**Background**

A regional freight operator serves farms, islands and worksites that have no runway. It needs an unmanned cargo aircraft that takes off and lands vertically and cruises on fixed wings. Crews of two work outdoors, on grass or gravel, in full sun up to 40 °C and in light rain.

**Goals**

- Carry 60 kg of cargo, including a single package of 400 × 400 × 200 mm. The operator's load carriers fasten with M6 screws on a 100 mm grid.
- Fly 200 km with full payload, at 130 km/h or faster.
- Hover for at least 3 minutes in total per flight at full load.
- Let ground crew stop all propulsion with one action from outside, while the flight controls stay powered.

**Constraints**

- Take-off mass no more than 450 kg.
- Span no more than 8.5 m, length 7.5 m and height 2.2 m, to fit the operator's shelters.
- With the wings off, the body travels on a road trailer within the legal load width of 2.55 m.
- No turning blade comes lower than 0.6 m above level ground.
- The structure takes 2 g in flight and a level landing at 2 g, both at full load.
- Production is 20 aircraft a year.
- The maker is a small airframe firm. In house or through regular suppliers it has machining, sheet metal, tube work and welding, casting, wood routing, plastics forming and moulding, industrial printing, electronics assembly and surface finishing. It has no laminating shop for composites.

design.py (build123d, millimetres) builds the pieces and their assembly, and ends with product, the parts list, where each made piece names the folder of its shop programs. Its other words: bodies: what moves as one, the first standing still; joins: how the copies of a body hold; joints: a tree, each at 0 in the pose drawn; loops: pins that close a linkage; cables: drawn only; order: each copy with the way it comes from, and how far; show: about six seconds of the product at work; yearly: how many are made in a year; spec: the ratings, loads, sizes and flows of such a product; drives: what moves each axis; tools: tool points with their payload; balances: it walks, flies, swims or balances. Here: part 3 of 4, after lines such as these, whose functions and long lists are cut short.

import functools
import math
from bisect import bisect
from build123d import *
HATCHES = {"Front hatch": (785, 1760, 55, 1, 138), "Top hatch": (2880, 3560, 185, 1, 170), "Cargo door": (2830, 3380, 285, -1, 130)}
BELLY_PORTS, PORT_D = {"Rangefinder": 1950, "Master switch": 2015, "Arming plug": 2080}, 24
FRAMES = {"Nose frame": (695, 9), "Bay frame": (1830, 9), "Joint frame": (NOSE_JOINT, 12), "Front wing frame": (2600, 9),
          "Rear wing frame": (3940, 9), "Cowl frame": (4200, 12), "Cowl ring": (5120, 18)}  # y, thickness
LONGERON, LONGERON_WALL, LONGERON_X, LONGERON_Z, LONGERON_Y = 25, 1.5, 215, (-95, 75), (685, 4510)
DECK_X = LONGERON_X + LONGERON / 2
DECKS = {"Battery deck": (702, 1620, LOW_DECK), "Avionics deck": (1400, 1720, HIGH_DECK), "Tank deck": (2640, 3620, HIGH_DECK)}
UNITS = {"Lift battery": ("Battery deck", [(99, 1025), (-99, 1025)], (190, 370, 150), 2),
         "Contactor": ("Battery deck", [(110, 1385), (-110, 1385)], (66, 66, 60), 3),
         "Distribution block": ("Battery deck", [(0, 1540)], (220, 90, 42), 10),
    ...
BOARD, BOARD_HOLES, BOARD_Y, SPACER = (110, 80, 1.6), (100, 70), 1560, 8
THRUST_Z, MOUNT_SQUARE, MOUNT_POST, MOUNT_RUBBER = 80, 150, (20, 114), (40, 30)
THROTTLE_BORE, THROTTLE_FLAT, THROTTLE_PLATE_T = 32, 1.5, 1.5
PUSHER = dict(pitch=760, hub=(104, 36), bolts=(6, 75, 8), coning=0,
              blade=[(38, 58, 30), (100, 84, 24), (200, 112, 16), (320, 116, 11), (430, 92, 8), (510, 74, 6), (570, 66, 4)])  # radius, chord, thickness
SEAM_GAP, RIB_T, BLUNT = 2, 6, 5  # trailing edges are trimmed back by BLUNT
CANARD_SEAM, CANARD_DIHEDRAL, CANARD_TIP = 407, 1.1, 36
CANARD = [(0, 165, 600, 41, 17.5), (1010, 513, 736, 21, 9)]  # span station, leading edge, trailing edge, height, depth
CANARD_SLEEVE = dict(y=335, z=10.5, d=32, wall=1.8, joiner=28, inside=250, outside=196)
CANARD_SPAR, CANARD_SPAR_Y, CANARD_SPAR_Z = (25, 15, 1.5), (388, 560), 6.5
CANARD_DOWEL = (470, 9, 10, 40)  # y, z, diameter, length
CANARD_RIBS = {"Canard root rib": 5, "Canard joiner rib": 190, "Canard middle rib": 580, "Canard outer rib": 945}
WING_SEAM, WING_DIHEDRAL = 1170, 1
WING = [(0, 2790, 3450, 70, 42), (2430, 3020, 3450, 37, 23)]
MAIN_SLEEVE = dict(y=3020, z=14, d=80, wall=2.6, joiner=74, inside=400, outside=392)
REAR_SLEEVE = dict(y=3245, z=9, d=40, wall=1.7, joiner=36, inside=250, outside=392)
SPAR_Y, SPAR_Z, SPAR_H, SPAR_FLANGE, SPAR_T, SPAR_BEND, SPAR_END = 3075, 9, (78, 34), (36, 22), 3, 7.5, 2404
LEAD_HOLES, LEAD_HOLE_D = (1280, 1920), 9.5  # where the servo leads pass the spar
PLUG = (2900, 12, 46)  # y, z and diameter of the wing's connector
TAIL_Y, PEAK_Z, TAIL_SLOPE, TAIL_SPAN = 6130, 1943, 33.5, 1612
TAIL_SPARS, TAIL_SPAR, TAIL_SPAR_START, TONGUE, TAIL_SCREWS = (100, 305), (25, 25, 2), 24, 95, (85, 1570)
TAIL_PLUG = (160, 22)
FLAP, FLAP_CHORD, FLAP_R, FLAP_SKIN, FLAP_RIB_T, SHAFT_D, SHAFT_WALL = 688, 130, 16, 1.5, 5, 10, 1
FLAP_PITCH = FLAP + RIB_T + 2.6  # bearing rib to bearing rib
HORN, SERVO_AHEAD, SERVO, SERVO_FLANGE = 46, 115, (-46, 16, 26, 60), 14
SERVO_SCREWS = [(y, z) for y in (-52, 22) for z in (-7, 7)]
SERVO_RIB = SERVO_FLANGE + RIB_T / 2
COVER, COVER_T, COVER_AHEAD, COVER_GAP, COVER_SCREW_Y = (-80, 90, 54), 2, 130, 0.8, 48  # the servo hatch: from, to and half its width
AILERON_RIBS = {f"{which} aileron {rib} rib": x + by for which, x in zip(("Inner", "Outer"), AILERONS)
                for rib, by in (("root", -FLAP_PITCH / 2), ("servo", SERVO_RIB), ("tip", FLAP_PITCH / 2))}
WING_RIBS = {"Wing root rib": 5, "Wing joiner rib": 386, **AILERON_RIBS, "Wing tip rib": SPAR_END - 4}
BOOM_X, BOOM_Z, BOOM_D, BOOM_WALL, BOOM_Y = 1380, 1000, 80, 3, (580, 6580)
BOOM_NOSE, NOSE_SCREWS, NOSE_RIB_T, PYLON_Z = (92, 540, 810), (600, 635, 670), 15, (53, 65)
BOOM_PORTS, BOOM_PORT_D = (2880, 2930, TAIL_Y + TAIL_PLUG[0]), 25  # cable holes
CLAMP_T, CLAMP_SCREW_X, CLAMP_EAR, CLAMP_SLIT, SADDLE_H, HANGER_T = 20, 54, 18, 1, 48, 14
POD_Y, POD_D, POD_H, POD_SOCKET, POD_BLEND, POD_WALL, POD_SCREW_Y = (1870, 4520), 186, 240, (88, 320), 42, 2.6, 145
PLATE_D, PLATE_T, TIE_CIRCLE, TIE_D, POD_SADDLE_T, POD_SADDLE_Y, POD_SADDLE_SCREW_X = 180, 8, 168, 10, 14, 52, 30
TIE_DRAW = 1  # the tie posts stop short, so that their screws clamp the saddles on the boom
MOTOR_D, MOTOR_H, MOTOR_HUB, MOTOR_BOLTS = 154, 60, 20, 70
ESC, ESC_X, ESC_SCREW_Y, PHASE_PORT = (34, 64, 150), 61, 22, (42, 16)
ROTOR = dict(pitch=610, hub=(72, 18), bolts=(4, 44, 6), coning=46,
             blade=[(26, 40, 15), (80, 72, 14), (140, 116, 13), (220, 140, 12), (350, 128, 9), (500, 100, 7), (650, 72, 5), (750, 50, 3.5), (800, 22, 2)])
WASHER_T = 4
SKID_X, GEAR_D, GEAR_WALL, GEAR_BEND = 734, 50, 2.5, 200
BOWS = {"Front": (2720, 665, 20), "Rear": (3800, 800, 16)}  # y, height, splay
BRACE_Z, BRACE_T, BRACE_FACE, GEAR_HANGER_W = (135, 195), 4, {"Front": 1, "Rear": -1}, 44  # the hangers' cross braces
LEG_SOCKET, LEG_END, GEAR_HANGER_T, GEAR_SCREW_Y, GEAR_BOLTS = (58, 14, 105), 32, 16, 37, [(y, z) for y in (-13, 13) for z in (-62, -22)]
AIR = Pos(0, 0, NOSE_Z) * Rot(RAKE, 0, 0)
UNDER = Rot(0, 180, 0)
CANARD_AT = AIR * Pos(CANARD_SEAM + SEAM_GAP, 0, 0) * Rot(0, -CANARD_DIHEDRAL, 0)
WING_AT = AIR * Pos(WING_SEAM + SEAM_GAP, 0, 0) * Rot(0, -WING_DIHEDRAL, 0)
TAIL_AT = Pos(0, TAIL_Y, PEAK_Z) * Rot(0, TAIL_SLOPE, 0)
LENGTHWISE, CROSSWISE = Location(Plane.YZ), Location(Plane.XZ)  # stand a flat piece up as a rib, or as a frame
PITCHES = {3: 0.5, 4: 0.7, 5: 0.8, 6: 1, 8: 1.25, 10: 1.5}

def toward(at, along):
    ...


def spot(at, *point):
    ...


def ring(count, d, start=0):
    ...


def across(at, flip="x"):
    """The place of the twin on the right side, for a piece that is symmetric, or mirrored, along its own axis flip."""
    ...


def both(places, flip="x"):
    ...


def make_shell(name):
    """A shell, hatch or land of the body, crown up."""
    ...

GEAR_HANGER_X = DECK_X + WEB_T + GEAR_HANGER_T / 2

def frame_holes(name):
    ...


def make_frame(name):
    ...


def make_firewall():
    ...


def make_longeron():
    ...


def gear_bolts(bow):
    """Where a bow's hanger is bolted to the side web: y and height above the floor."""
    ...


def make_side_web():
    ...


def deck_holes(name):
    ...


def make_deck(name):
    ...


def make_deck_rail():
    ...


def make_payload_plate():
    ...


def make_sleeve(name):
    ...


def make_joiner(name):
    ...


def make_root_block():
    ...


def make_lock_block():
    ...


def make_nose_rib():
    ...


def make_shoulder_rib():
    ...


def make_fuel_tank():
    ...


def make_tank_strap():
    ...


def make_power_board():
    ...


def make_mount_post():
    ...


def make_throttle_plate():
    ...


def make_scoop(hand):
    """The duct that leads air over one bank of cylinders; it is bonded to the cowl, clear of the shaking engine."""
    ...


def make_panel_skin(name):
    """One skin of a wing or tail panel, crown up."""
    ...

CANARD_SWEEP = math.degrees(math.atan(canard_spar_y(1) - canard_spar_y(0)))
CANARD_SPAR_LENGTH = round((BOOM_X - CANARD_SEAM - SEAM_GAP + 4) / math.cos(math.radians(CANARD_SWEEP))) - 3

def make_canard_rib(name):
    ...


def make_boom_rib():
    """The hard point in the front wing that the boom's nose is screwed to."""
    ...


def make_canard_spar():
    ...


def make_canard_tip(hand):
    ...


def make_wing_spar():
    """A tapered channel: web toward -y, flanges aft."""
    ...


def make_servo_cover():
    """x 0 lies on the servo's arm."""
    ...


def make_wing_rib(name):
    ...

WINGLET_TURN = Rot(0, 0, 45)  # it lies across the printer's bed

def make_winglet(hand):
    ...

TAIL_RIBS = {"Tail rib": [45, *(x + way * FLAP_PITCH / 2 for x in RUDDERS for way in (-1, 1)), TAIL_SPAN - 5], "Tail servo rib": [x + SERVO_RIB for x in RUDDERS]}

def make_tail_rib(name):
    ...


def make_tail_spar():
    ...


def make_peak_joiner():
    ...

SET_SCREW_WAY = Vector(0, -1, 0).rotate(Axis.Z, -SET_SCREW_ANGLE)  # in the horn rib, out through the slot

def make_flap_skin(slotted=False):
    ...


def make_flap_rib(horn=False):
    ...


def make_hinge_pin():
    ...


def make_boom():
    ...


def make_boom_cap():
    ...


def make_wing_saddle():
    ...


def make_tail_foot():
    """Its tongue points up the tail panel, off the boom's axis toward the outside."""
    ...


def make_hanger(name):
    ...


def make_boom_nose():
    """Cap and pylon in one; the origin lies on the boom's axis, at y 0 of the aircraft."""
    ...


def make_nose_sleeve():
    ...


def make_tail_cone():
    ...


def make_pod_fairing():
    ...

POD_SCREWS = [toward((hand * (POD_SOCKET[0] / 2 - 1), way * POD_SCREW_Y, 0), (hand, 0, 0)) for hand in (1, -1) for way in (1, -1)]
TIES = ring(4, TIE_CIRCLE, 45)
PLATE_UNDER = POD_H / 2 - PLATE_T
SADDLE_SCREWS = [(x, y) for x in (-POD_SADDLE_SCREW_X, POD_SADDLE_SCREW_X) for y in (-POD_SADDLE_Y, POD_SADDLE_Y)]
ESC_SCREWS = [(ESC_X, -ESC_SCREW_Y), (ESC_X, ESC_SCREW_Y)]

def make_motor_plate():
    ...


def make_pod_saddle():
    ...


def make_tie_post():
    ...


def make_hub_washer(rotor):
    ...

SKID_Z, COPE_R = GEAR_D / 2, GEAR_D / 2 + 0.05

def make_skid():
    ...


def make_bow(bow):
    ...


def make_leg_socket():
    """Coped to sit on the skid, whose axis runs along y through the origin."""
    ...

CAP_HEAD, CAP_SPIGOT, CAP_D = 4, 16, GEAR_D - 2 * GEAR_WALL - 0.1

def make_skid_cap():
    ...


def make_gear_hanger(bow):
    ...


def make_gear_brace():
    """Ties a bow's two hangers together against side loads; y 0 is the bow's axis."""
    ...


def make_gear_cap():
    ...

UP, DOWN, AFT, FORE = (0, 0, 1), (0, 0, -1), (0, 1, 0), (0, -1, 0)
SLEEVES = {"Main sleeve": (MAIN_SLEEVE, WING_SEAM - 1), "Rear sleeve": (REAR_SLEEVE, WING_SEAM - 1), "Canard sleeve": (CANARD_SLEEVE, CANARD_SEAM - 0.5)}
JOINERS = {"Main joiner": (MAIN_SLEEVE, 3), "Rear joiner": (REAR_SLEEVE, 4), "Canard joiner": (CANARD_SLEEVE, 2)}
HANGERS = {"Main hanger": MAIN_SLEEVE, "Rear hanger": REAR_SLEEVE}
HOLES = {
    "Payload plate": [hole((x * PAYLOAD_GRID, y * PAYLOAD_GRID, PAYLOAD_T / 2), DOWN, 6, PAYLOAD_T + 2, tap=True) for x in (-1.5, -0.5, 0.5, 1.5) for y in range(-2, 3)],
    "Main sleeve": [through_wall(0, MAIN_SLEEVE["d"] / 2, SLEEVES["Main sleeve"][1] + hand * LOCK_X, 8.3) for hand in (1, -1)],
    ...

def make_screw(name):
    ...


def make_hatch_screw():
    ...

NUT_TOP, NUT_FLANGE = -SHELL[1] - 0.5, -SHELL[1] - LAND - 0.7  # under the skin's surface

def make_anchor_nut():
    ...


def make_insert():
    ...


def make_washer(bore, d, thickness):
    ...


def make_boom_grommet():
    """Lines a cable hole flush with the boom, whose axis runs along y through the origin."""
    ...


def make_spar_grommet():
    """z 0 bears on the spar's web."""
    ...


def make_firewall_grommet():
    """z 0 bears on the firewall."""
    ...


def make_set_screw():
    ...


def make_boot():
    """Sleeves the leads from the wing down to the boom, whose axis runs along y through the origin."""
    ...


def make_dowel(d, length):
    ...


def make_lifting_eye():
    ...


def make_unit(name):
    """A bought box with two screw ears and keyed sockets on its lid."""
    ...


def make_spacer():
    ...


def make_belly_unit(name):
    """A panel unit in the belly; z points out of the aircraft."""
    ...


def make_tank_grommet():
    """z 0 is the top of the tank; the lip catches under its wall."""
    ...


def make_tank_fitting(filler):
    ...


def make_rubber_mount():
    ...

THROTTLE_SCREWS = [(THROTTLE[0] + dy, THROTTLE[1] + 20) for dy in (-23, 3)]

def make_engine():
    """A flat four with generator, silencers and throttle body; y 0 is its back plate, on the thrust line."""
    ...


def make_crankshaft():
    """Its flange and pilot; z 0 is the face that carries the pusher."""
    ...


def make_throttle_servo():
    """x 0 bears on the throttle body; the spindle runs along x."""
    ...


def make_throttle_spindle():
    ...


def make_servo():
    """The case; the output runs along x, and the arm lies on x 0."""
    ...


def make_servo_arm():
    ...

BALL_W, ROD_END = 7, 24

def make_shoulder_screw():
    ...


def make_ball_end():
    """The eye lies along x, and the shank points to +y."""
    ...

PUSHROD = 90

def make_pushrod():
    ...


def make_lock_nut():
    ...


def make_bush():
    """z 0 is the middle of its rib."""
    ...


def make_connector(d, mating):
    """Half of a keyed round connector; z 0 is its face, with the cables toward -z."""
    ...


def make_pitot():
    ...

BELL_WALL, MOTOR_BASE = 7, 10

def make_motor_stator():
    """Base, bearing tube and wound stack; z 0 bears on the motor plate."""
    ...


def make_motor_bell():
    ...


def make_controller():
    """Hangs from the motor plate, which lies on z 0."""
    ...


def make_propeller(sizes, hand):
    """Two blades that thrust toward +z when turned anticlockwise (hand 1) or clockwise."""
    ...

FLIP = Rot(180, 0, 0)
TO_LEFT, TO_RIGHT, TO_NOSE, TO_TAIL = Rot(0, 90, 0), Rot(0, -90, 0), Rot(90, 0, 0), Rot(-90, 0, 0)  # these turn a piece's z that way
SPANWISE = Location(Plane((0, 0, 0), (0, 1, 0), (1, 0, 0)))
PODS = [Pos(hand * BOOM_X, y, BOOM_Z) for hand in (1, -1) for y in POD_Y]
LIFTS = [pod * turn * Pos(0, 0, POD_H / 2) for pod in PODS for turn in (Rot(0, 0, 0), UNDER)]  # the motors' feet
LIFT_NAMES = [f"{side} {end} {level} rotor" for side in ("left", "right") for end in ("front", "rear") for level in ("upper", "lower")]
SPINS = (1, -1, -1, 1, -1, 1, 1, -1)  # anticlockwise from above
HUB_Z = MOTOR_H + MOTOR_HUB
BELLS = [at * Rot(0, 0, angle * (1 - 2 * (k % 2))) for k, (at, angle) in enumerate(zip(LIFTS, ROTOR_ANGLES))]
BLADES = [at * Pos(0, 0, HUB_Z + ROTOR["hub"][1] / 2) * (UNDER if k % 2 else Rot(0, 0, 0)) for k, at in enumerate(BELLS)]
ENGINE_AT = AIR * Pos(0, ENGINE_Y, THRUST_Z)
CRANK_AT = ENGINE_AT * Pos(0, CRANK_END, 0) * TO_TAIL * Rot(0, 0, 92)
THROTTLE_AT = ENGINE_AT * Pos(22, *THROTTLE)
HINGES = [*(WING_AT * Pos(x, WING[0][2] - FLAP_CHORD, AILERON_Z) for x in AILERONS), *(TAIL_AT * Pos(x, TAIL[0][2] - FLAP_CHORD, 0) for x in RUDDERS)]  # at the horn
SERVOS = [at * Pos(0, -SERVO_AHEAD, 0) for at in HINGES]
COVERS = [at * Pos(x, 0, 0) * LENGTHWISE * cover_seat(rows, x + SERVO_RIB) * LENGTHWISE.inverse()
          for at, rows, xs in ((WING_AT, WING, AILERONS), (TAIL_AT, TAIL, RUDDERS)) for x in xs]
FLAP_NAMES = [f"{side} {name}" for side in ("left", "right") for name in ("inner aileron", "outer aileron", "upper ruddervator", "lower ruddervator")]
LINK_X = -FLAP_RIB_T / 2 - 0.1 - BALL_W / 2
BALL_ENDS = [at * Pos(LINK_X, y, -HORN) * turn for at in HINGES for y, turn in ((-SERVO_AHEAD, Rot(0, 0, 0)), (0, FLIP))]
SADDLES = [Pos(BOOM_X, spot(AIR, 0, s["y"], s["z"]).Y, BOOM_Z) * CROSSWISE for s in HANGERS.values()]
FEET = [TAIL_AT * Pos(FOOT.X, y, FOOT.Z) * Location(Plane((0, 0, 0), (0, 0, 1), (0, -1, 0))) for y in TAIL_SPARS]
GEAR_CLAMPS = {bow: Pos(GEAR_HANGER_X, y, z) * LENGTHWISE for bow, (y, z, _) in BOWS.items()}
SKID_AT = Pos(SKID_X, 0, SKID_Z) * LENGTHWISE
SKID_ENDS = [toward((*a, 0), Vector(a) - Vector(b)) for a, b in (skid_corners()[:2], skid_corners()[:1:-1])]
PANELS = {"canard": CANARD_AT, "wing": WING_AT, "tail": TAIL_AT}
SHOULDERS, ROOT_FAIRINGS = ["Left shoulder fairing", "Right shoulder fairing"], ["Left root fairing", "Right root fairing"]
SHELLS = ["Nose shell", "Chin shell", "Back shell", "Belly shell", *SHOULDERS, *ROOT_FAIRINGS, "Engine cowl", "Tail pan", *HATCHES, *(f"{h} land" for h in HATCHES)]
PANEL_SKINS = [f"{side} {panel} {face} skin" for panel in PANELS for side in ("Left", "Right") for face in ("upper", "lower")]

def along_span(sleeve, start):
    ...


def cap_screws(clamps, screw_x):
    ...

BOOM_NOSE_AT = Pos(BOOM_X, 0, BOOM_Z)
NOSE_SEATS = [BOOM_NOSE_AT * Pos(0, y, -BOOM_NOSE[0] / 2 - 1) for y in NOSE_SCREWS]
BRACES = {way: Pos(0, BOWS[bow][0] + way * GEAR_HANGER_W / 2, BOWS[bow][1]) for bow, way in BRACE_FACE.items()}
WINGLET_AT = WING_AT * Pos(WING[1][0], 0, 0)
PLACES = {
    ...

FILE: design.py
    "Canard spar": both([CANARD_AT * Pos(0, CANARD_SPAR_Y[0], CANARD_SPAR_Z) * Rot(0, 0, CANARD_SWEEP) * Pos(3, 0, 0) * SPANWISE]),
    "Canard joiner": both([along_span(CANARD_SLEEVE, CANARD_SEAM - CANARD_SLEEVE["inside"])]),
    "Canard dowel": both([AIR * Pos(CANARD_SEAM - CANARD_DOWEL[3] / 2, *CANARD_DOWEL[:2]) * TO_LEFT]),
    "Left canard tip": [CANARD_AT * Pos(CANARD[1][0], 0, 0)],
    "Right canard tip": [across(CANARD_AT * Pos(CANARD[1][0], 0, 0))],
    **{name: both([WING_AT * Pos(x, 0, 0) * LENGTHWISE], "z") for name, x in WING_RIBS.items()},
    "Wing spar": both([WING_AT * Pos(1, SPAR_Y, SPAR_Z)], "z"),
    "Spar grommet": both([WING_AT * Pos(1 + x, SPAR_Y, SPAR_Z) * TO_NOSE for x in LEAD_HOLES]),
    "Main joiner": both([along_span(MAIN_SLEEVE, WING_SEAM - MAIN_SLEEVE["inside"])]),
    "Rear joiner": both([along_span(REAR_SLEEVE, WING_SEAM - REAR_SLEEVE["inside"])]),
    **{name: both([Pos(spot(AIR, BOOM_X + x, s["y"], s["z"])) * LENGTHWISE for x in (-CLAMP_SCREW_X, CLAMP_SCREW_X)], "z") for name, s in HANGERS.items()},
    "Left winglet": [WINGLET_AT * WINGLET_TURN.inverse()],
    "Right winglet": [across(WINGLET_AT) * WINGLET_TURN],
    **{name: both([TAIL_AT * Pos(x, 0, 0) * LENGTHWISE for x in xs], "z") for name, xs in TAIL_RIBS.items()},
    "Tail spar": both([TAIL_AT * Pos(TAIL_SPAR_START, y, 0) * SPANWISE for y in TAIL_SPARS]),
    "Peak joiner": [Pos(0, TAIL_Y + y, PEAK_Z) * CROSSWISE for y in TAIL_SPARS],
    "Tail foot": both(FEET, "z"),
    "Tail screw": both([TAIL_AT * Pos(x, y, TAIL_SPAR[1] / 2) for x in TAIL_SCREWS for y in TAIL_SPARS]),
    "Tail plug": both([TAIL_AT * Pos(TAIL_SPAN + 4, TAIL_PLUG[0], 0) * TO_LEFT]),

    "Flap skin": both(HINGES),
    "Slotted flap skin": both([at * UNDER for at in HINGES]),
    "Flap rib": both([at * Pos(way * (FLAP - FLAP_RIB_T) / 2, 0, 0) * LENGTHWISE for at in HINGES for way in (-1, 1)], "z"),
    "Horn rib": both([at * LENGTHWISE for at in HINGES], "z"),
    "Hinge pin": both([at * Pos(-(FLAP_PITCH + RIB_T - 1) / 2, 0, 0) * TO_LEFT for at in HINGES]),
    "Set screw": both([at * LENGTHWISE * toward(SET_SCREW_WAY * (SHAFT_D / 2 + 8), SET_SCREW_WAY) for at in HINGES]),
    "Hinge bush": both([at * Pos(way * FLAP_PITCH / 2, 0, 0) * (TO_LEFT if way < 0 else TO_RIGHT) for at in HINGES for way in (-1, 1)]),
    "Servo cover": both([at * Pos(0, 0, -COVER_T / 2) for at in COVERS], "z"),
    "Cover screw": both([at * Pos(SERVO_RIB, y, -COVER_T) * FLIP for at in COVERS for y in (-COVER_SCREW_Y, COVER_SCREW_Y)]),
    "Servo": both(SERVOS, "z"),
    "Servo arm": both(SERVOS, "y"),
    "Servo screw": both([at * Pos(SERVO_FLANGE + RIB_T, y, z) * TO_LEFT for at in SERVOS for y, z in SERVO_SCREWS]) + [ENGINE_AT * Pos(26, y, z) * TO_LEFT for y, z in THROTTLE_SCREWS],
    "Shoulder screw": both([at * Pos(-FLAP_RIB_T / 2, y, -HORN) * TO_RIGHT for at in HINGES for y in (-SERVO_AHEAD, 0)]),
    "Ball end": both(BALL_ENDS),
    "Lock nut": both([at * Pos(0, ROD_END, 0) * TO_TAIL for at in BALL_ENDS]),
    "Pushrod": both([at * Pos(LINK_X, (PUSHROD - SERVO_AHEAD) / 2, -HORN) * TO_TAIL for at in HINGES]),

    "Boom": both([Pos(BOOM_X, BOOM_Y[0], BOOM_Z) * TO_TAIL]),
    "Boom grommet": both([Pos(BOOM_X, y, BOOM_Z) * turn for ys, turn in ((BOOM_PORTS + POD_Y, Rot(0, 0, 0)), (POD_Y, UNDER)) for y in ys]),
    "Cable boot": both([Pos(BOOM_X, sum(BOOM_PORTS[:2]) / 2, BOOM_Z)]),
    "Boom nose": both([BOOM_NOSE_AT]),
    "Nose sleeve": both(NOSE_SEATS),
    "Nose washer": both([at * FLIP for at in NOSE_SEATS]),
    "Boom nose screw": both([at * Pos(0, 0, -1) * FLIP for at in NOSE_SEATS]),
    "Pitot tube": both([BOOM_NOSE_AT * Pos(0, BOOM_NOSE[1], 0) * TO_NOSE]),
    "Tail cone": both([Pos(BOOM_X, BOOM_Y[1], BOOM_Z) * TO_TAIL]),
    "Wing saddle": both(SADDLES),
    "Boom cap": both([at * FLIP for at in SADDLES + FEET]),
    "Saddle screw": both(cap_screws(SADDLES, CLAMP_SCREW_X)),
    "Clamp screw": both(cap_screws(FEET, CLAMP_SCREW_X)) + both(cap_screws(GEAR_CLAMPS.values(), GEAR_SCREW_Y)),
    "Pod fairing": PODS,
    "Pod screw": [pod * at for pod in PODS for at in POD_SCREWS],
    "Motor plate": [at * Pos(0, 0, -PLATE_T / 2) for at in LIFTS],
    "Pod saddle": [at * Pos(0, y, -POD_H / 2) * CROSSWISE for at in LIFTS for y in (-POD_SADDLE_Y, POD_SADDLE_Y)],
    "Pod dowel": [at * Pos(0, -POD_SADDLE_Y, (BOOM_D - POD_H) / 2 - 6) for at in LIFTS],
    "Plate screw": [at * Pos(x, y, -0.1) for at in LIFTS for x, y in SADDLE_SCREWS + ESC_SCREWS],
    "Tie post": [pod * Pos(x, y, TIE_DRAW - PLATE_UNDER) for pod in PODS for x, y in TIES],
    "Tie screw": [at * Pos(x, y) for at in LIFTS for x, y in TIES],
    "Motor controller": [at * Pos(ESC_X, 0, -PLATE_T) for at in LIFTS],
    "Lift motor stator": LIFTS,
    "Lift motor bell": BELLS,
    "Motor screw": [at * Pos(x, y, -PLATE_T) * FLIP for at in LIFTS for x, y in ring(4, MOTOR_BOLTS, 45)],
    "Rotor propeller CCW": [at for at, spin in zip(BLADES, SPINS) if spin > 0],
    "Rotor propeller CW": [at for at, spin in zip(BLADES, SPINS) if spin < 0],
    "Rotor washer": [at * Pos(0, 0, HUB_Z + ROTOR["hub"][1] + WASHER_T / 2) for at in BELLS],
    "Rotor screw": [at * Pos(x, y, HUB_Z + ROTOR["hub"][1] + WASHER_T) for at in BELLS for x, y in ring(*ROTOR["bolts"][:2], 45)],

    "Skid": both([SKID_AT], "z"),
    "Skid cap": both([SKID_AT * at * Pos(0, 0, -CAP_SPIGOT) for at in SKID_ENDS]),
    **{f"{bow} bow": [Pos(0, y, z) * CROSSWISE] for bow, (y, z, _) in BOWS.items()},
    "Leg socket": both([Pos(SKID_X, y, SKID_Z) * Rot(0, -splay, 0) for y, _, splay in BOWS.values()]),
    **{f"{bow} gear hanger": both([at], "z") for bow, at in GEAR_CLAMPS.items()},
    "Gear brace": [at * Pos(0, way * BRACE_T / 2, 0) * CROSSWISE for way, at in BRACES.items()],
    "Brace screw": [at * Pos(x, way * BRACE_T, z) * Rot(-90 * way, 0, 0) for way, at in BRACES.items() for x in (GEAR_HANGER_X, -GEAR_HANGER_X) for z in BRACE_Z],
    "Gear cap": both([at * FLIP for at in GEAR_CLAMPS.values()]),
    "Hanger screw": both([Pos(DECK_X, y, z) * TO_RIGHT for bow in BOWS for y, z in gear_bolts(bow)]),
}

SCREWS = {"Wing lock screw": "ISO4762 M8x20", "Canard lock screw": "ISO4762 M5x16", "Deck screw": "ISO4762 M4x8", "Board screw": "ISO4762 M3x6",
          "Mount screw": "ISO4762 M8x16", "Pusher screw": "ISO4762 M8x55", "Rail screw": "ISO4762 M4x12", "Tail screw": "ISO4762 M5x20",
          "Servo screw": "ISO4762 M4x12", "Boom nose screw": "ISO4762 M5x120", "Saddle screw": "ISO4762 M6x80", "Clamp screw": "ISO4762 M6x35",
          "Pod screw": "ISO7380 M3x6", "Plate screw": "ISO10642 M5x16", "Tie screw": "ISO4762 M5x20", "Motor screw": "ISO4762 M6x18",
          "Rotor screw": "ISO4762 M6x35", "Hanger screw": "ISO4762 M6x18", "Throttle screw": "ISO4762 M3x6",
          "Strap screw": "ISO4762 M4x6", "Cover screw": "ISO7380 M3x8", "Brace screw": "ISO4762 M6x18"}


def copies(name, piece):
    return [at * piece for at in PLACES[name]]


if __name__ == "__main__":
    assembly = Compound(children=[
        *copies("Nose shell", make_shell("Nose shell")),  # Nose shell
        *copies("Chin shell", make_shell("Chin shell")),  # Chin shell
        *copies("Back shell", make_shell("Back shell")),  # Back shell
        *copies("Left shoulder fairing", make_shell("Left shoulder fairing")),  # Left shoulder fairing
        *copies("Right shoulder fairing", make_shell("Right shoulder fairing")),  # Right shoulder fairing
        *copies("Belly shell", make_shell("Belly shell")),  # Belly shell
        *copies("Left root fairing", make_shell("Left root fairing")),  # Left root fairing
        *copies("Right root fairing", make_shell("Right root fairing")),  # Right root fairing
        *copies("Engine cowl", make_shell("Engine cowl")),  # Engine cowl
        *copies("Tail pan", make_shell("Tail pan")),  # Tail pan
        *copies("Front hatch", make_shell("Front hatch")),  # Front hatch
        *copies("Top hatch", make_shell("Top hatch")),  # Top hatch
        *copies("Cargo door", make_shell("Cargo door")),  # Cargo door
        *copies("Front hatch land", make_shell("Front hatch land")),  # Front hatch land
        *copies("Top hatch land", make_shell("Top hatch land")),  # Top hatch land
        *copies("Cargo door land", make_shell("Cargo door land")),  # Cargo door land
        *copies("Hatch screw", make_hatch_screw()),  # Hatch screw
        *copies("Anchor nut", make_anchor_nut()),  # Anchor nut
        *copies("Cowl insert", make_insert()),  # Cowl insert
        *copies("Nose frame", make_frame("Nose frame")),  # Nose frame
        *copies("Bay frame", make_frame("Bay frame")),  # Bay frame
        *copies("Joint frame", make_frame("Joint frame")),  # Joint frame
        *copies("Front wing frame", make_frame("Front wing frame")),  # Front wing frame
        *copies("Rear wing frame", make_frame("Rear wing frame")),  # Rear wing frame
        *copies("Cowl frame", make_frame("Cowl frame")),  # Cowl frame
        *copies("Cowl ring", make_frame("Cowl ring")),  # Cowl ring
        *copies("Firewall", make_firewall()),  # Firewall
        *copies("Firewall grommet", make_firewall_grommet()),  # Firewall grommet
        *copies("Longeron", make_longeron()),  # Longeron
        *copies("Side web", make_side_web()),  # Side web
        *copies("Battery deck", make_deck("Battery deck")),  # Battery deck
        *copies("Avionics deck", make_deck("Avionics deck")),  # Avionics deck
        *copies("Tank deck", make_deck("Tank deck")),  # Tank deck
        *copies("Deck rail", make_deck_rail()),  # Deck rail
        *copies("Rail screw", make_screw("Rail screw")),  # Rail screw
        *copies("Payload plate", make_payload_plate()),  # Payload plate
        *copies("Main sleeve", make_sleeve("Main sleeve")),  # Main sleeve
        *copies("Rear sleeve", make_sleeve("Rear sleeve")),  # Rear sleeve
        *copies("Canard sleeve", make_sleeve("Canard sleeve")),  # Canard sleeve
        *copies("Root block", make_root_block()),  # Root block
        *copies("Lock block", make_lock_block()),  # Lock block
        *copies("Nose rib", make_nose_rib()),  # Nose rib
        *copies("Shoulder rib", make_shoulder_rib()),  # Shoulder rib
        *copies("Wing lock screw", make_screw("Wing lock screw")),  # Wing lock screw
        *copies("Canard lock screw", make_screw("Canard lock screw")),  # Canard lock screw
        *copies("Lifting eye", make_lifting_eye()),  # Lifting eye
        *copies("Wing socket", make_connector(PLUG[2], 9)),  # Wing socket
        *copies("Wing plug", make_connector(PLUG[2], 10)),  # Wing plug
        *copies("Lift battery", make_unit("Lift battery")),  # Lift battery
        *copies("Contactor", make_unit("Contactor")),  # Contactor
        *copies("Distribution block", make_unit("Distribution block")),  # Distribution block
        *copies("Converter", make_unit("Converter")),  # Converter
        *copies("Backup battery", make_unit("Backup battery")),  # Backup battery
        *copies("Data radio", make_unit("Data radio")),  # Data radio
        *copies("Satellite receiver", make_unit("Satellite receiver")),  # Satellite receiver
        *copies("Autopilot", make_unit("Autopilot")),  # Autopilot
        *copies("Fuel pump", make_unit("Fuel pump")),  # Fuel pump
        *copies("Deck screw", make_screw("Deck screw")),  # Deck screw
        *copies("Strap screw", make_screw("Strap screw")),  # Strap screw
        *copies("Servo power board", make_power_board()),  # Servo power board
        *copies("Board spacer", make_spacer()),  # Board spacer
        *copies("Board screw", make_screw("Board screw")),  # Board screw
        *copies("Rangefinder", make_belly_unit("Rangefinder")),  # Rangefinder
        *copies("Master switch", make_belly_unit("Master switch")),  # Master switch
        *copies("Arming plug", make_belly_unit("Arming plug")),  # Arming plug
        *copies("Vent gland", make_belly_unit("Vent gland")),  # Vent gland
        *copies("Fuel tank", make_fuel_tank()),  # Fuel tank
        *copies("Tank strap", make_tank_strap()),  # Tank strap
        *copies("Tank grommet", make_tank_grommet()),  # Tank grommet
        *copies("Filler cap", make_tank_fitting(filler=True)),  # Filler cap
        *copies("Fuel pick-up", make_tank_fitting(filler=False)),  # Fuel pick-up
        *copies("Mount post", make_mount_post()),  # Mount post
        *copies("Rubber mount", make_rubber_mount()),  # Rubber mount
        *copies("Mount screw", make_screw("Mount screw")),  # Mount screw
        *copies("Engine", make_engine()),  # Engine
        *copies("Crankshaft", make_crankshaft()),  # Crankshaft
        *copies("Pusher propeller", make_propeller(PUSHER, 1)),  # Pusher propeller
        *copies("Pusher washer", make_hub_washer(PUSHER)),  # Pusher washer
        *copies("Pusher screw", make_screw("Pusher screw")),  # Pusher screw
        *copies("Throttle servo", make_throttle_servo()),  # Throttle servo
        *copies("Throttle spindle", make_throttle_spindle()),  # Throttle spindle
        *copies("Throttle plate", make_throttle_plate()),  # Throttle plate
        *copies("Throttle screw", make_screw("Throttle screw")),  # Throttle screw
        *copies("Left scoop", make_scoop(1)),  # Left scoop
        *copies("Right scoop", make_scoop(-1)),  # Right scoop
        *copies("Left canard upper skin", make_panel_skin("Left canard upper skin")),  # Left canard upper skin
        *copies("Left canard lower skin", make_panel_skin("Left canard lower skin")),  # Left canard lower skin
        *copies("Right canard upper skin", make_panel_skin("Right canard upper skin")),  # Right canard upper skin
        *copies("Right canard lower skin", make_panel_skin("Right canard lower skin")),  # Right canard lower skin
        *copies("Left wing upper skin", make_panel_skin("Left wing upper skin")),  # Left wing upper skin
        *copies("Left wing lower skin", make_panel_skin("Left wing lower skin")),  # Left wing lower skin
        *copies("Right wing upper skin", make_panel_skin("Right wing upper skin")),  # Right wing upper skin
        *copies("Right wing lower skin", make_panel_skin("Right wing lower skin")),  # Right wing lower skin
        *copies("Left tail upper skin", make_panel_skin("Left tail upper skin")),  # Left tail upper skin
        *copies("Left tail lower skin", make_panel_skin("Left tail lower skin")),  # Left tail lower skin
        *copies("Right tail upper skin", make_panel_skin("Right tail upper skin")),  # Right tail upper skin
        *copies("Right tail lower skin", make_panel_skin("Right tail lower skin")),  # Right tail lower skin
        *copies("Canard root rib", make_canard_rib("Canard root rib")),  # Canard root rib
        *copies("Canard joiner rib", make_canard_rib("Canard joiner rib")),  # Canard joiner rib
        *copies("Canard middle rib", make_canard_rib("Canard middle rib")),  # Canard middle rib
        *copies("Canard outer rib", make_canard_rib("Canard outer rib")),  # Canard outer rib
        *copies("Boom rib", make_boom_rib()),  # Boom rib
        *copies("Canard spar", make_canard_spar()),  # Canard spar
        *copies("Canard joiner", make_joiner("Canard joiner")),  # Canard joiner
        *copies("Canard dowel", make_dowel(*CANARD_DOWEL[2:])),  # Canard dowel
        *copies("Left canard tip", make_canard_tip(1)),  # Left canard tip
        *copies("Right canard tip", make_canard_tip(-1)),  # Right canard tip
        *copies("Wing root rib", make_wing_rib("Wing root rib")),  # Wing root rib
        *copies("Wing joiner rib", make_wing_rib("Wing joiner rib")),  # Wing joiner rib
        *copies("Inner aileron root rib", make_wing_rib("Inner aileron root rib")),  # Inner aileron root rib
        *copies("Inner aileron servo rib", make_wing_rib("Inner aileron servo rib")),  # Inner aileron servo rib
        *copies("Inner aileron tip rib", make_wing_rib("Inner aileron tip rib")),  # Inner aileron tip rib
        *copies("Outer aileron root rib", make_wing_rib("Outer aileron root rib")),  # Outer aileron root rib
        *copies("Outer aileron servo rib", make_wing_rib("Outer aileron servo rib")),  # Outer aileron servo rib
        *copies("Outer aileron tip rib", make_wing_rib("Outer aileron tip rib")),  # Outer aileron tip rib
        *copies("Wing tip rib", make_wing_rib("Wing tip rib")),  # Wing tip rib
        *copies("Wing spar", make_wing_spar()),  # Wing spar
        *copies("Spar grommet", make_spar_grommet()),  # Spar grommet
        *copies("Main joiner", make_joiner("Main joiner")),  # Main joiner
        *copies("Rear joiner", make_joiner("Rear joiner")),  # Rear joiner
        *copies("Main hanger", make_hanger("Main hanger")),  # Main hanger
        *copies("Rear hanger", make_hanger("Rear hanger")),  # Rear hanger
        *copies("Left winglet", make_winglet(1)),  # Left winglet
        *copies("Right winglet", make_winglet(-1)),  # Right winglet
        *copies("Tail rib", make_tail_rib("Tail rib")),  # Tail rib
        *copies("Tail servo rib", make_tail_rib("Tail servo rib")),  # Tail servo rib
        *copies("Tail spar", make_tail_spar()),  # Tail spar
        *copies("Peak joiner", make_peak_joiner()),  # Peak joiner
        *copies("Tail foot", make_tail_foot()),  # Tail foot
        *copies("Tail screw", make_screw("Tail screw")),  # Tail screw
        *copies("Tail plug", make_connector(TAIL_PLUG[1], 12)),  # Tail plug
        *copies("Flap skin", make_flap_skin()),  # Flap skin
        *copies("Slotted flap skin", make_flap_skin(slotted=True)),  # Slotted flap skin
        *copies("Flap rib", make_flap_rib()),  # Flap rib
        *copies("Horn rib", make_flap_rib(horn=True)),  # Horn rib
        *copies("Hinge pin", make_hinge_pin()),  # Hinge pin
        *copies("Set screw", make_set_screw()),  # Set screw
        *copies("Servo cover", make_servo_cover()),  # Servo cover
        *copies("Cover screw", make_screw("Cover screw")),  # Cover screw
        *copies("Hinge bush", make_bush()),  # Hinge bush
        *copies("Servo", make_servo()),  # Servo
        *copies("Servo arm", make_servo_arm()),  # Servo arm
        *copies("Servo screw", make_screw("Servo screw")),  # Servo screw
        *copies("Shoulder screw", make_shoulder_screw()),  # Shoulder screw
        *copies("Ball end", make_ball_end()),  # Ball end
        *copies("Lock nut", make_lock_nut()),  # Lock nut
        *copies("Pushrod", make_pushrod()),  # Pushrod
        *copies("Boom", make_boom()),  # Boom
        *copies("Boom grommet", make_boom_grommet()),  # Boom grommet
        *copies("Cable boot", make_boot()),  # Cable boot
        *copies("Boom nose", make_boom_nose()),  # Boom nose
        *copies("Nose sleeve", make_nose_sleeve()),  # Nose sleeve
        *copies("Nose washer", make_washer(5.3, 10, 1)),  # Nose washer
        *copies("Boom nose screw", make_screw("Boom nose screw")),  # Boom nose screw
        *copies("Pitot tube", make_pitot()),  # Pitot tube
        *copies("Tail cone", make_tail_cone()),  # Tail cone
        *copies("Wing saddle", make_wing_saddle()),  # Wing saddle
        *copies("Boom cap", make_boom_cap()),  # Boom cap
        *copies("Saddle screw", make_screw("Saddle screw")),  # Saddle screw
        *copies("Clamp screw", make_screw("Clamp screw")),  # Clamp screw
        *copies("Pod fairing", make_pod_fairing()),  # Pod fairing
        *copies("Pod screw", make_screw("Pod screw")),  # Pod screw
        *copies("Motor plate", make_motor_plate()),  # Motor plate
        *copies("Pod saddle", make_pod_saddle()),  # Pod saddle
        *copies("Pod dowel", make_dowel(6, 20)),  # Pod dowel
        *copies("Plate screw", make_screw("Plate screw")),  # Plate screw
        *copies("Tie post", make_tie_post()),  # Tie post
        *copies("Tie screw", make_screw("Tie screw")),  # Tie screw
        *copies("Motor controller", make_controller()),  # Motor controller
        *copies("Lift motor stator", make_motor_stator()),  # Lift motor stator
        *copies("Lift motor bell", make_motor_bell()),  # Lift motor bell
        *copies("Motor screw", make_screw("Motor screw")),  # Motor screw
        *copies("Rotor propeller CCW", make_propeller(ROTOR, 1)),  # Rotor propeller CCW
        *copies("Rotor propeller CW", make_propeller(ROTOR, -1)),  # Rotor propeller CW
        *copies("Rotor washer", make_hub_washer(ROTOR)),  # Rotor washer
        *copies("Rotor screw", make_screw("Rotor screw")),  # Rotor screw
        *copies("Skid", make_skid()),  # Skid
        *copies("Skid cap", make_skid_cap()),  # Skid cap
        *copies("Front bow", make_bow("Front")),  # Front bow
        *copies("Rear bow", make_bow("Rear")),  # Rear bow
        *copies("Leg socket", make_leg_socket()),  # Leg socket
        *copies("Front gear hanger", make_gear_hanger("Front")),  # Front gear hanger
        *copies("Rear gear hanger", make_gear_hanger("Rear")),  # Rear gear hanger
        *copies("Gear cap", make_gear_cap()),  # Gear cap

        *copies("Gear brace", make_gear_brace()),  # Gear brace
        *copies("Brace screw", make_screw("Brace screw")),  # Brace screw
        *copies("Hanger screw", make_screw("Hanger screw")),  # Hanger screw
    ])


# ---------------------------------------------------------------- pieces
GREY, DARK, GREEN = "#8d92aa paint", "#3b3c47 paint", "#86e63a paint"
ALLOY, STRONG, SHEET = "aluminium 6061-T6", "aluminium 7075-T6", "aluminium 5052-H32"
LANDS = [f"{hatch} land" for hatch in HATCHES]
METAL_RIBS = ["Shoulder rib", "Canard root rib", "Canard joiner rib", "Wing root rib", "Wing joiner rib", "Inner aileron servo rib", "Outer aileron servo rib", "Tail servo rib"]
WOOD_RIBS = [name for name in ("Nose rib", *CANARD_RIBS, *WING_RIBS, *TAIL_RIBS) if name not in METAL_RIBS]
MADE = [("ASA", GREY, [name for name in SHELLS if name not in LANDS] + PANEL_SKINS + ["Flap skin", "Slotted flap skin"]),
        ("ASA", "grey plastic", LANDS),
        ("plywood", "plywood", [*FRAMES, *WOOD_RIBS]),
        (SHEET, "aluminium", ["Tank strap", "Throttle plate"]),
        (ALLOY, "aluminium", ["Firewall", "Longeron", "Side web", *DECKS, "Deck rail", "Payload plate", "Root block", "Lock block", "Mount post", *METAL_RIBS, "Boom rib",
                              "Wing spar", "Canard spar", "Tail spar", "Flap rib", "Horn rib", "Motor plate", "Pod saddle", "Tie post", "Rotor washer", "Pusher washer",
                              "Gear brace", "Skid cap"]),
        (ALLOY, GREY, ["Servo cover"]),
        ("stainless steel 304", "steel", ["Hinge pin", "Nose sleeve"]),
        (STRONG, "aluminium", [*SLEEVES, *JOINERS, "Peak joiner"]),
        (STRONG, DARK, ["Boom"]),
        (ALLOY, "black anodised aluminium", [*HANGERS, "Wing saddle", "Boom cap", "Tail foot", "Front gear hanger", "Rear gear hanger", "Gear cap"]),
        (ALLOY, DARK, ["Skid", "Front bow", "Rear bow", "Leg socket"]),
        ("PA12", GREY, ["Left canard tip", "Right canard tip", "Left winglet", "Right winglet", "Pod fairing"]),
        ("PA12", DARK, ["Boom nose", "Tail cone", "Left scoop", "Right scoop"]),
        ("HDPE", "white plastic", ["Fuel tank"]),
        ("FR4", "green plastic", ["Servo power board"])]


def thread(d, start, along, length, male=False):
    return {"male": male, "d": d, "pitch": PITCHES[d], "from": list(start), "to": list(Vector(start) + Vector(along) * length)}


def bought(name, material, finish, grams, *threads):
    return {"bought": name, "material": material, "finish": finish, "grams": grams, **({"threads": list(threads)} if threads else {})}


STEEL, SILVER, BLACK = "stainless steel 304", "aluminium", "black plastic"
LIFT_MOTOR = "brushless outrunner motor 100 V 15 kW with Hall encoder"
ENGINE = "petrol aero motor, four cylinders, 550 cc 32 kW, with ignition and starter-generator 100 V 3 kW"
SERVO_UNIT, THROTTLE_UNIT = "brushless servo actuator 28 V 14 N m with magnetic encoder", "throttle servo 28 V 1 N m with encoder"
FIELD_SCREWS, BLACK_SCREWS = ("Wing lock screw", "Canard lock screw"), ("Rotor screw", "Pod screw", "Wing lock screw", "Canard lock screw")
BOUGHT = {
    **{name: {"bought": size + (" with nylon patch" if name in FIELD_SCREWS else " with thread lock"), **({"finish": "blackened steel"} if name in BLACK_SCREWS else {})}
       for name, size in SCREWS.items()},
    "Nose washer": {"bought": "ISO7089 M5"},
    "Set screw": {"bought": "ISO4026 M3x8 with nylon patch"},
    "Firewall grommet": bought("edge grommet for a 110 x 40 slot", "silicone", "black rubber", 8),
    "Boom grommet": bought("edge grommet for a 25 hole", "rubber EPDM", "black rubber", 1),
    "Spar grommet": bought("push-in grommet for a 9.5 hole", "rubber EPDM", "black rubber", 1),
    "Cable boot": bought("oval grommet sleeve 38 x 92", "rubber EPDM", "black rubber", 22),
    "Hatch screw": bought("raised countersunk screw ISO 7047 M5 x 16", STEEL, "chrome", 2, thread(5, (0, 0, -2.2), DOWN, 13.8, True)),
    "Anchor nut": bought("bond-in self-locking anchor nut M5", STEEL, "zinc steel", 3, thread(5, (0, 0, NUT_TOP), DOWN, 16 + NUT_TOP)),
    "Cowl insert": bought("bond-in self-locking bush M5 x 11", STEEL, "steel", 0.6, thread(5, (0, 0, 0), DOWN, 11)),
    "Lifting eye": bought("eye bolt M10, 230 kg, with a 9 mm collar and thread lock", STEEL, "chrome", 130, thread(10, (0, 0, 0), DOWN, 17, True)),
    "Wing socket": bought("keyed blind-mate socket 100 V 500 A, 750 A peak, with signal contacts", "PA6-GF30", BLACK, 110),
    "Wing plug": bought("keyed blind-mate plug 100 V 500 A, 750 A peak, with signal contacts", "PA6-GF30", BLACK, 110),
    "Tail plug": bought("keyed round connector 28 V 10 A, 4 pins", "PA6-GF30", BLACK, 20),
    "Lift battery": bought("lithium battery pack 24S 88.8 V 35 Ah 20C in a hard case, with protection board, fuse and thermistor", ALLOY, BLACK, 18000),
    "Contactor": bought("DC contactor 500 A with precharge, coil 12 to 36 V", "PA6-GF30", BLACK, 430),
    "Distribution block": bought("fused power distribution block 100 V 1000 A", "PA6-GF30", BLACK, 1100),
    "Converter": bought("DC-DC converter 100 V to 28 V 600 W", ALLOY, SILVER, 600),
    "Backup battery": bought("lithium battery pack 6S 22.2 V 7 Ah in a hard case, with protection board, fuse and thermistor", ALLOY, BLACK, 900),
    "Data radio": bought("data radio 28 V 10 W with antenna", ALLOY, SILVER, 220),
    "Satellite receiver": bought("satellite receiver with antenna and compass 28 V 2 W", "PA6-GF30", BLACK, 90),
    "Autopilot": bought("autopilot with inertial sensors and barometer 28 V 15 W", ALLOY, "red anodised aluminium", 600),
    "Fuel pump": bought("electric fuel pump with filter 28 V 30 W", ALLOY, SILVER, 380),
    "Board spacer": bought("hexagon spacer M3 x 8, male and female", "brass C360", "brass", 2, thread(3, (0, 0, 0), DOWN, 4, True), thread(3, (0, 0, SPACER), DOWN, 6)),
    "Rangefinder": bought("laser rangefinder sensor 28 V 2 W", ALLOY, BLACK, 45),
    "Master switch": bought("latching push switch 28 V 20 A", "PA6-GF30", BLACK, 40),
    "Arming plug": bought("arming key switch 28 V 5 A", "PA6-GF30", "red plastic", 40),
    "Vent gland": bought("bulkhead gland for a 6 hose", "PA6-GF30", BLACK, 14),
    "Tank grommet": bought("fuel tank grommet 18 x 24", "rubber FKM", "black rubber", 6),
    "Filler cap": bought("filler neck with vented screw cap", ALLOY, SILVER, 110),
    "Fuel pick-up": bought("fuel pick-up with hose barb", ALLOY, SILVER, 70),
    "Rubber mount": bought("anti-vibration mount 40 x 30 M8, male and female", "mild steel S235", "black rubber", 90,  # rubber between steel plates
                           thread(8, (0, 0, 0), DOWN, 23, True), thread(8, (0, 0, MOUNT_RUBBER[1]), DOWN, 12)),
    "Engine": bought(ENGINE, "aluminium A356", SILVER, 16500, *(thread(4, (22, y, z), (-1, 0, 0), 12) for y, z in THROTTLE_SCREWS)),
    "Crankshaft": bought(ENGINE, "alloy steel 42CrMo4", "steel", 1500, *(thread(8, (*p, 0), DOWN, 18) for p in ring(*PUSHER["bolts"][:2]))),
    "Pusher propeller": bought("carbon pusher propeller 45 x 30 in", "PA6-GF30", GREEN, 900),  # PA6-GF30 stands for carbon laminate in all propellers
    "Throttle servo": bought(THROTTLE_UNIT, ALLOY, BLACK, 80),
    "Throttle spindle": bought(THROTTLE_UNIT, STEEL, "steel", 9, thread(3, (-22, THROTTLE_FLAT, 0), FORE, THROTTLE_FLAT + 3)),
    "Canard dowel": {"bought": f"ISO2338 {CANARD_DOWEL[2]}x{CANARD_DOWEL[3]}"},
    "Pod dowel": {"bought": "ISO2338 6x20"},
    "Hinge bush": bought("flanged plain bearing 10 x 12 x 7", "sintered bronze", "bronze", 3),
    "Servo": bought(SERVO_UNIT, ALLOY, "black anodised aluminium", 260, *(thread(4, (SERVO_FLANGE, y, z), (-1, 0, 0), 6) for y, z in SERVO_SCREWS)),
    "Servo arm": bought(SERVO_UNIT, ALLOY, SILVER, 14, thread(4, (-FLAP_RIB_T / 2, 0, -HORN), (1, 0, 0), FLAP_RIB_T)),
    "Shoulder screw": bought("hardened shoulder screw 5 x 7 M4 with thread lock", "alloy steel 42CrMo4", "blackened steel", 3, thread(4, (0, 0, 0), DOWN, 5, True)),
    "Ball end": bought("rod end M4, bore 5, PTFE lined", STEEL, "steel", 8, thread(4, (0, ROD_END, 0), FORE, 14)),
    "Lock nut": {"bought": "ISO4032 M4"},
    "Pushrod": {"bought": f"ROD M4x{PUSHROD}"},
    "Pitot tube": bought("air data probe 6 x 38 with pressure sensor 28 V", STEEL, "steel", 7),
    "Motor controller": bought("motor controller 100 V 200 A with CAN", ALLOY, "black anodised aluminium", 700, *(thread(5, (0, y, 0), DOWN, 12) for _, y in ESC_SCREWS)),
    "Lift motor stator": bought(LIFT_MOTOR, ALLOY, SILVER, 3000, *(thread(6, (*p, 0), UP, MOTOR_BASE + 2) for p in ring(4, MOTOR_BOLTS, 45))),
    "Lift motor bell": bought(LIFT_MOTOR, ALLOY, SILVER, 1400, *(thread(6, (*p, HUB_Z), DOWN, 16) for p in ring(*ROTOR["bolts"][:2], 45))),
    "Rotor propeller CCW": bought("carbon propeller 63 x 24 in, anticlockwise", "PA6-GF30", "#c3c4d6 paint", 620),
    "Rotor propeller CW": bought("carbon propeller 63 x 24 in, clockwise", "PA6-GF30", "#c3c4d6 paint", 620),
}


def drilled(name):
    """The holes that the jig puts into a piece."""
    return deck_holes(name) if name in DECKS else frame_holes(name) if name in FRAMES else HOLES.get(name, [])


def made(name, material, finish):
    taps = [thread(h["d"], h["at"], h["along"], h["depth"]) for h in drilled(name) if h["tap"]]
    return {"folder": name.lower().replace(" ", "_"), "material": material, "finish": finish, **({"threads": taps} if taps else {})}


# ---------------------------------------------------------------- names of copies
def each(*names):
    return [f"{name}-{k + 1}" for name in names for k in range(len(PLACES[name]))]


def share(k, of, *names):
    """The copies that belong to the k-th side, pod or rotor."""
    return [copy for name in names for copy in each(name)[k * len(PLACES[name]) // of:(k + 1) * len(PLACES[name]) // of]]


def place(copy):
    name, k = copy.rsplit("-", 1)
    return PLACES[name][int(k) - 1]


def skins(side, panel):
    return each(*(f"{SIDES[side]} {panel} {face} skin" for face in ("upper", "lower")))


SIDES = ("Left", "Right")
ROTOR_OF = [each("Rotor propeller CCW" if spin > 0 else "Rotor propeller CW")[SPINS[:k].count(spin)] for k, spin in enumerate(SPINS)]
HATCH_OF = {hatch: k for k, hatch in enumerate(HATCHES)}
HATCH_SHELLS = {"Front hatch": "Nose shell", "Top hatch": "Back shell", "Cargo door": "Belly shell"}


# ---------------------------------------------------------------- joins
# Glue is epoxy in the structure. The skins swell more in the sun and want an elastic bond of about 1 mm; every line is drawn 0.1 thick
def join(kind, first, second):
    return [[a, b, kind] for a in first for b in second]


def paired(kind, first, second):
    return [[a, b, kind] for a, b in zip(first, second, strict=True)]


def body_joins():
    low, high = each("Longeron")[:2], each("Longeron")[2:]
    joins = join("glue", each(*list(FRAMES)[:-1], "Firewall"), low + high) + join("glue", each("Battery deck", "Payload plate"), low)
    joins += join("glue", each("Tank deck"), high) + paired("glue", each("Side web") * 2, low + high) + paired("glue", each("Deck rail"), high)
    joins += join("press", each("Firewall grommet"), each("Firewall")) + join("glue", each("Left scoop", "Right scoop"), each("Engine cowl"))
    joins += join("glue", each("Main sleeve", "Rear sleeve"), each("Side web", "Shoulder rib")) + join("glue", each("Main sleeve"), each("Root block"))
    joins += join("glue", each("Canard sleeve"), each("Lock block", "Nose rib")) + paired("glue", each("Wing socket"), each("Shoulder rib"))
    joins += join("glue", each("Nose shell", "Chin shell"), each("Nose frame", "Bay frame", "Joint frame", "Nose rib"))
    joins += join("glue", each("Back shell", "Belly shell"), each("Joint frame", "Front wing frame", "Rear wing frame"))
    joins += join("glue", each("Tail pan"), each("Cowl frame", "Cowl ring", "Belly shell")) + join("glue", each("Nose shell"), each("Chin shell", "Back shell"))
    joins += join("glue", each("Back shell"), each(*SHOULDERS)) + join("glue", each("Belly shell"), each("Back shell", "Chin shell", *ROOT_FAIRINGS))
    joins += paired("glue", each(*SHOULDERS), each(*ROOT_FAIRINGS)) + paired("glue", each(*SHOULDERS, *ROOT_FAIRINGS), each("Shoulder rib") * 2)
    for hatch, k in HATCH_OF.items():
        joins += join("glue", each(f"{hatch} land"), each(HATCH_SHELLS[hatch])) + join("glue", share(k, 3, "Anchor nut"), each(f"{hatch} land"))
    joins += join("glue", share(0, 2, "Cowl insert"), each("Cowl frame")) + join("glue", share(1, 2, "Cowl insert"), each("Cowl ring"))
    joins += join("press", each("Tank grommet"), each("Fuel tank")) + paired("press", each("Fuel pick-up", "Filler cap"), each("Tank grommet"))
    return joins + join("glue", each(*BELLY_PORTS), each("Chin shell")) + join("glue", each("Vent gland"), each("Belly shell"))


def side_joins(side):
    of = functools.partial(share, side, 2)
    canard, wing, tail = (skins(side, panel) for panel in PANELS)
    joins = [[*pair, "glue"] for pair in (canard, wing, tail)]
    joins += join("glue", of(*CANARD_RIBS), canard + of("Canard spar")) + join("glue", of("Boom rib"), of("Canard spar"))
    joins += join("glue", of("Canard joiner"), of("Canard root rib", "Canard joiner rib")) + join("glue", of("Canard dowel"), of("Canard root rib"))
    joins += join("glue", each(f"{SIDES[side]} canard tip"), canard) + join("glue", each(f"{SIDES[side]} winglet"), wing)
    joins += join("glue", of(*WING_RIBS), wing + of("Wing spar")) + join("glue", of("Main joiner", "Rear joiner"), of("Wing root rib", "Wing joiner rib"))
    joins += join("glue", of("Main hanger"), of("Main joiner")) + join("glue", of("Rear hanger"), of("Rear joiner")) + join("glue", of("Wing plug"), of("Wing root rib"))
    joins += join("glue", of(*TAIL_RIBS), tail + of("Tail spar")) + join("glue", of("Tail plug"), of("Tail rib")[-1:])
    joins += paired("glue", of("Hinge bush"), of(*(name for name in AILERON_RIBS if "servo" not in name)) + of("Tail rib")[1:-1])
    joins += join("clamp", of("Boom cap", "Pod saddle"), of("Boom")) + join("glue", of("Tail cone", "Boom nose"), of("Boom"))
    joins += join("glue", of("Pitot tube", "Nose sleeve"), of("Boom nose"))
    joins += join("press", of("Boom grommet"), of("Boom")) + join("glue", of("Cable boot"), of("Boom")) + join("press", of("Spar grommet"), of("Wing spar"))
    joins += join("glue", of("Skid cap"), of("Skid")) + join("weld", of("Leg socket"), of("Skid"))
    return joins + paired("weld", of("Leg socket"), each("Front bow", "Rear bow")) + paired("clamp", of("Gear cap"), each("Front bow", "Rear bow"))


def flap_joins(k):
    halves = share(k, 8, "Flap skin", "Slotted flap skin")
    return [[*halves, "glue"]] + join("glue", share(k, 8, "Flap rib", "Horn rib"), halves)


JOINS = body_joins() + side_joins(0) + side_joins(1) + [j for k in range(8) for j in flap_joins(k)] + paired("glue", each("Pod dowel"), each("Pod saddle")[::2])


# ---------------------------------------------------------------- what moves
def heading(at, *along, hand=1):
    x, y, z = spot(at, *along) - at.position
    return [round(v, 6) for v in (hand * x, y, z)]


def hinge(name, at, axis, on="airframe", **more):
    return {"name": name, "type": "hinge", "on": on, "moves": name, "at": list(at.position), "axis": heading(at, *axis), **more}


BODIES = {"airframe": each("Longeron"), "pusher": each("Crankshaft", "Pusher propeller", "Pusher washer", "Pusher screw"), "throttle": each("Throttle spindle", "Throttle plate", "Throttle screw")}
JOINTS = [hinge("pusher", CRANK_AT, UP), hinge("throttle", THROTTLE_AT, (1, 0, 0), range=[0, 75])]
DRIVES = [{"joint": "pusher", "by": each("Engine", "Crankshaft"), "rated": 45, "peak": 60, "speed": 30000},
          {"joint": "throttle", "by": each("Throttle servo", "Throttle spindle"), "rated": 0.5, "peak": 1, "speed": 300}]
LOOPS = []
for k, name in enumerate(LIFT_NAMES):
    BODIES[name] = [ROTOR_OF[k], *share(k, 8, "Lift motor bell", "Rotor washer", "Rotor screw")]
    JOINTS.append(hinge(name, Pos(LIFTS[k].position), UP))
    DRIVES.append({"joint": name, "by": share(k, 8, "Lift motor stator", "Lift motor bell"), "rated": 32, "peak": 50, "speed": 18000})  # fully loaded, the front four hover at about 38
for k, name in enumerate(FLAP_NAMES):  # arm, link and horn form a parallelogram, trailing edge up is positive; the ball ends turn as hinges
    at, travel = both(HINGES)[k], [-20, 25 if "aileron" in name else 20]
    arm_pin, horn_pin = share(k, 8, "Shoulder screw")
    BODIES[f"{name} servo"] = [*share(k, 8, "Servo arm"), arm_pin]
    BODIES[f"{name} link"] = share(k, 8, "Ball end", "Lock nut", "Pushrod")
    BODIES[name] = [horn_pin, *share(k, 8, "Hinge pin", "Set screw", "Flap skin", "Slotted flap skin", "Flap rib", "Horn rib")]
    pins = [Pos(place(end).position) * Rot(*at.orientation) for end in share(k, 8, "Ball end")]
    JOINTS += [hinge(f"{name} servo", at * Pos(0, -SERVO_AHEAD, 0), (1, 0, 0), range=travel), hinge(f"{name} link", pins[0], (1, 0, 0), on=f"{name} servo"),
               hinge(name, at, (1, 0, 0))]
    LOOPS.append({"between": [f"{name} link", name], "at": list(pins[1].position), "axis": heading(at, 1, 0, 0)})
    DRIVES.append({"joint": f"{name} servo", "by": share(k, 8, "Servo", "Servo arm"), "rated": 6, "peak": 14, "speed": 200})


# ---------------------------------------------------------------- order of assembly
def put(names, way=UP, travel=80):
    return [{"put": names, "from": list(way), "travel": round(travel)}]


def one_by_one(names, way, travel):
    return [step for name in names for step in put([name], way, travel)]


def insert(names, travel=60, along=UP):
    """Steps that bring copies in along one of their own axes, as screws come."""
    ways = {}
    for copy in names:
        ways.setdefault(tuple(heading(place(copy), *along)), []).append(copy)
    return [step for way, group in ways.items() for step in put(group, way, travel)]


def built(name, steps, way, travel):
    """A group that is built aside and then put in as one."""
    GROUPS.append({"group": name, "steps": steps})
    return put([f"@{name}"], way, travel)


GROUPS = []
ABOVE, BELOW, AHEAD, BEHIND = (heading(AIR, *way) for way in (UP, DOWN, FORE, AFT))


def shell_steps(hatch, way):
    land = f"{hatch} land"
    steps = put(each(land)) + insert(share(HATCH_OF[hatch], 3, "Anchor nut"), 20, DOWN) + put(each(HATCH_SHELLS[hatch]), way, 450)
    return built(HATCH_SHELLS[hatch].lower(), steps, way, 600)


def body_steps():
    length = LONGERON_Y[1] - LONGERON_Y[0] + 30
    screws = lambda deck: [copy for copy in each("Deck screw") if abs(spot(AIR.inverse() * place(copy), 0, 0, 0).Z - DECKS[deck][2]) < 5
                           and DECKS[deck][0] < spot(AIR.inverse() * place(copy), 0, 0, 0).Y < DECKS[deck][1]]
    units = lambda deck: each(*(name for name in UNITS if UNITS[name][0] == deck))
    steps = put(each("Longeron")[:2])
    steps += one_by_one(each("Joint frame", "Bay frame", "Nose frame"), AHEAD, 1560) + one_by_one(each("Front wing frame", "Rear wing frame", "Cowl frame", "Firewall"), BEHIND, 1960)
    steps += put(each("Battery deck"), ABOVE, 500) + put(each("Longeron")[2:], AHEAD, length) + put(each("Payload plate"), BELOW, 400)
    steps += [step for side in (0, 1) for step in put(share(side, 2, "Side web"), (1 - 2 * side, 0, 0), 320)]
    steps += shell_steps("Cargo door", BELOW) + put(each("Front gear hanger", "Rear gear hanger"), DOWN, 450) + insert(each("Hanger screw"), 120)
    for k, reach in enumerate((360, -660)):  # the braces and their screws come in by the cargo door
        way = [list(Vector(BEHIND) * reach), list(Vector(BELOW) * 500)]
        steps += [{"put": share(k, 2, "Gear brace"), "path": way}, {"put": share(k, 2, "Brace screw"), "path": [[0, math.copysign(20, reach), 0], *way]}]
    steps += put(each("Main sleeve", "Rear sleeve"), (1, 0, 0), 1450) + put(each("Tank deck"), ABOVE, 300)
    steps += put(units("Battery deck"), ABOVE, 500) + insert(screws("Battery deck"), 500) + put(each("Deck rail"), ABOVE, 300)
    steps += put(each("Avionics deck"), ABOVE, 300) + insert(each("Rail screw"), 300) + insert(each("Firewall grommet"), 30)
    steps += put(units("Avionics deck") + units("Tank deck") + each("Fuel tank", "Board spacer"), ABOVE, 300) + put(each("Tank strap", "Servo power board"), ABOVE, 300)
    steps += insert(screws("Avionics deck") + screws("Tank deck") + each("Strap screw", "Board screw", "Tank grommet"), 300) + insert(each("Filler cap", "Fuel pick-up"), 300)
    for side, hand in enumerate((1, -1)):
        steps += one_by_one(share(side, 2, "Root block", "Shoulder rib"), (hand, 0, 0), 180) + insert(share(side, 2, "Wing socket"), 30, DOWN)
    steps += insert(each("Mount post"), 150) + insert(share(0, 2, "Mount screw")) + insert(each("Rubber mount")) + put(each("Engine", "Crankshaft"), BEHIND, 100)
    steps += insert(share(1, 2, "Mount screw"), 600) + put(each("Throttle servo", "Throttle spindle"), (1, 0, 0), 400) + insert(each("Servo screw")[-2:], 400)
    steps += insert(each("Throttle plate"), 320) + insert(each("Throttle screw"), 320)
    steps += put(each(*ROOT_FAIRINGS, "Chin shell"), BELOW, 600) + insert(each(*BELLY_PORTS, "Vent gland"), 60, DOWN)
    carry = put(each("Canard sleeve")) + [step for side in (0, 1) for step in one_by_one(share(side, 2, "Lock block", "Nose rib"), (1 - 2 * side, 0, 0), 60)]
    steps += built("canard carry-through", carry, ABOVE, 100)
    steps += put(each("Cowl ring"), BEHIND, 150) + put(each("Tail pan"), BELOW, 400) + insert(each("Cowl insert"), 30)
    steps += shell_steps("Front hatch", ABOVE) + shell_steps("Top hatch", ABOVE) + put(each(*SHOULDERS, "Engine cowl", "Front hatch", "Top hatch"), ABOVE, 400)
    steps += put(each("Cargo door"), BELOW, 200) + insert(each("Hatch screw", "Lifting eye"), 40)
    return steps + put(each("Left scoop"), (1, 0, 0), 200) + put(each("Right scoop"), (-1, 0, 0), 200)


def gear_steps():
    steps = put(each("Front bow", "Rear bow")) + insert(each("Leg socket"), 110, DOWN)
    for side, hand in enumerate((1, -1)):
        steps += put(share(side, 2, "Skid"), heading(Rot(0, -18, 0), *DOWN, hand=hand), 80)
    return built("landing gear", steps + insert(each("Skid cap"), 30), DOWN, 200) + put(each("Gear cap"), DOWN, 50) + insert(each("Clamp screw")[8:])


def servo_steps(k):
    return put(share(k, 8, "Servo", "Servo arm"), heading(PLACES["Servo"][k], -1, 0, 0), 80) + insert(each("Servo screw")[4 * k:4 * k + 4], 30)


def flap_steps(k, pin_way, pin_travel):
    """A control surface, its hinge pin, servo cover and pushrod go onto the closed panel."""
    of, at = functools.partial(share, k, 8), PLACES["Flap skin"][k]
    up = heading(at, *UP)
    surface_ = put(of("Slotted flap skin")) + put(of("Flap rib", "Horn rib"), up, 80) + put(of("Flap skin"), up, 40)
    pushrod = put(of("Pushrod")) + insert(of("Lock nut"), 25, DOWN) + insert(of("Ball end"), 20, FORE)
    steps = built(FLAP_NAMES[k] + " surface", surface_, heading(at, *AFT), 200) + put(of("Hinge pin"), pin_way, pin_travel) + insert(of("Set screw"), 80)
    steps += put(of("Servo cover"), heading(at, *DOWN), 80) + insert(of("Cover screw"))
    return steps + built(f"{FLAP_NAMES[k]} pushrod", pushrod, heading(PLACES["Servo"][k], -1, 0, 0), 20) + insert(of("Shoulder screw"), 20)


def skin_steps(side, panel):
    upper, lower = skins(side, panel)
    return insert([lower], 150) + insert([upper], 150)


def canard_steps(side):
    of, hand = functools.partial(share, side, 2), 1 - 2 * side
    along = heading(place(of("Canard spar")[0]), *UP)
    steps = put(of("Canard spar")) + one_by_one(of(*CANARD_RIBS, "Boom rib"), along, CANARD_SPAR_LENGTH + 30) + put(of("Canard joiner", "Canard dowel"), (-hand, 0, 0), 220)
    steps += skin_steps(side, "canard") + put(each(f"{SIDES[side]} canard tip"), heading(CANARD_AT, 1, 0, 0, hand=hand), 40)
    return built(f"{SIDES[side].lower()} canard", steps, (hand, 0, 0), CANARD_SLEEVE["inside"] + 40) + insert(of("Canard lock screw"), 40)


def wing_steps(side):
    of, hand = functools.partial(share, side, 2), 1 - 2 * side
    out = heading(WING_AT, 1, 0, 0, hand=hand)
    steps = put(of("Wing spar")) + one_by_one(of(*list(WING_RIBS)[:-1]), out, SPAR_END + 30) + insert(of("Spar grommet"), 20)
    steps += insert(of("Hinge bush")[:4], 20) + insert(of("Wing plug"), 30, DOWN)
    steps += servo_steps(4 * side) + servo_steps(4 * side + 1) + put(of("Wing tip rib"), out, 30)
    for joiner, hanger in (("Main joiner", "Main hanger"), ("Rear joiner", "Rear hanger")):
        steps += put(of(hanger), DOWN, 150) + put(of(joiner), (-hand, 0, 0), 420)
    steps += skin_steps(side, "wing") + put(each(f"{SIDES[side]} winglet"), out, 40)
    steps += flap_steps(4 * side + 1, [-v for v in out], WING[1][0]) + flap_steps(4 * side, [-v for v in out], WING[1][0])
    return built(f"{SIDES[side].lower()} wing", steps, (hand, 0, 0), MAIN_SLEEVE["inside"] + 40) + insert(of("Wing lock screw"))
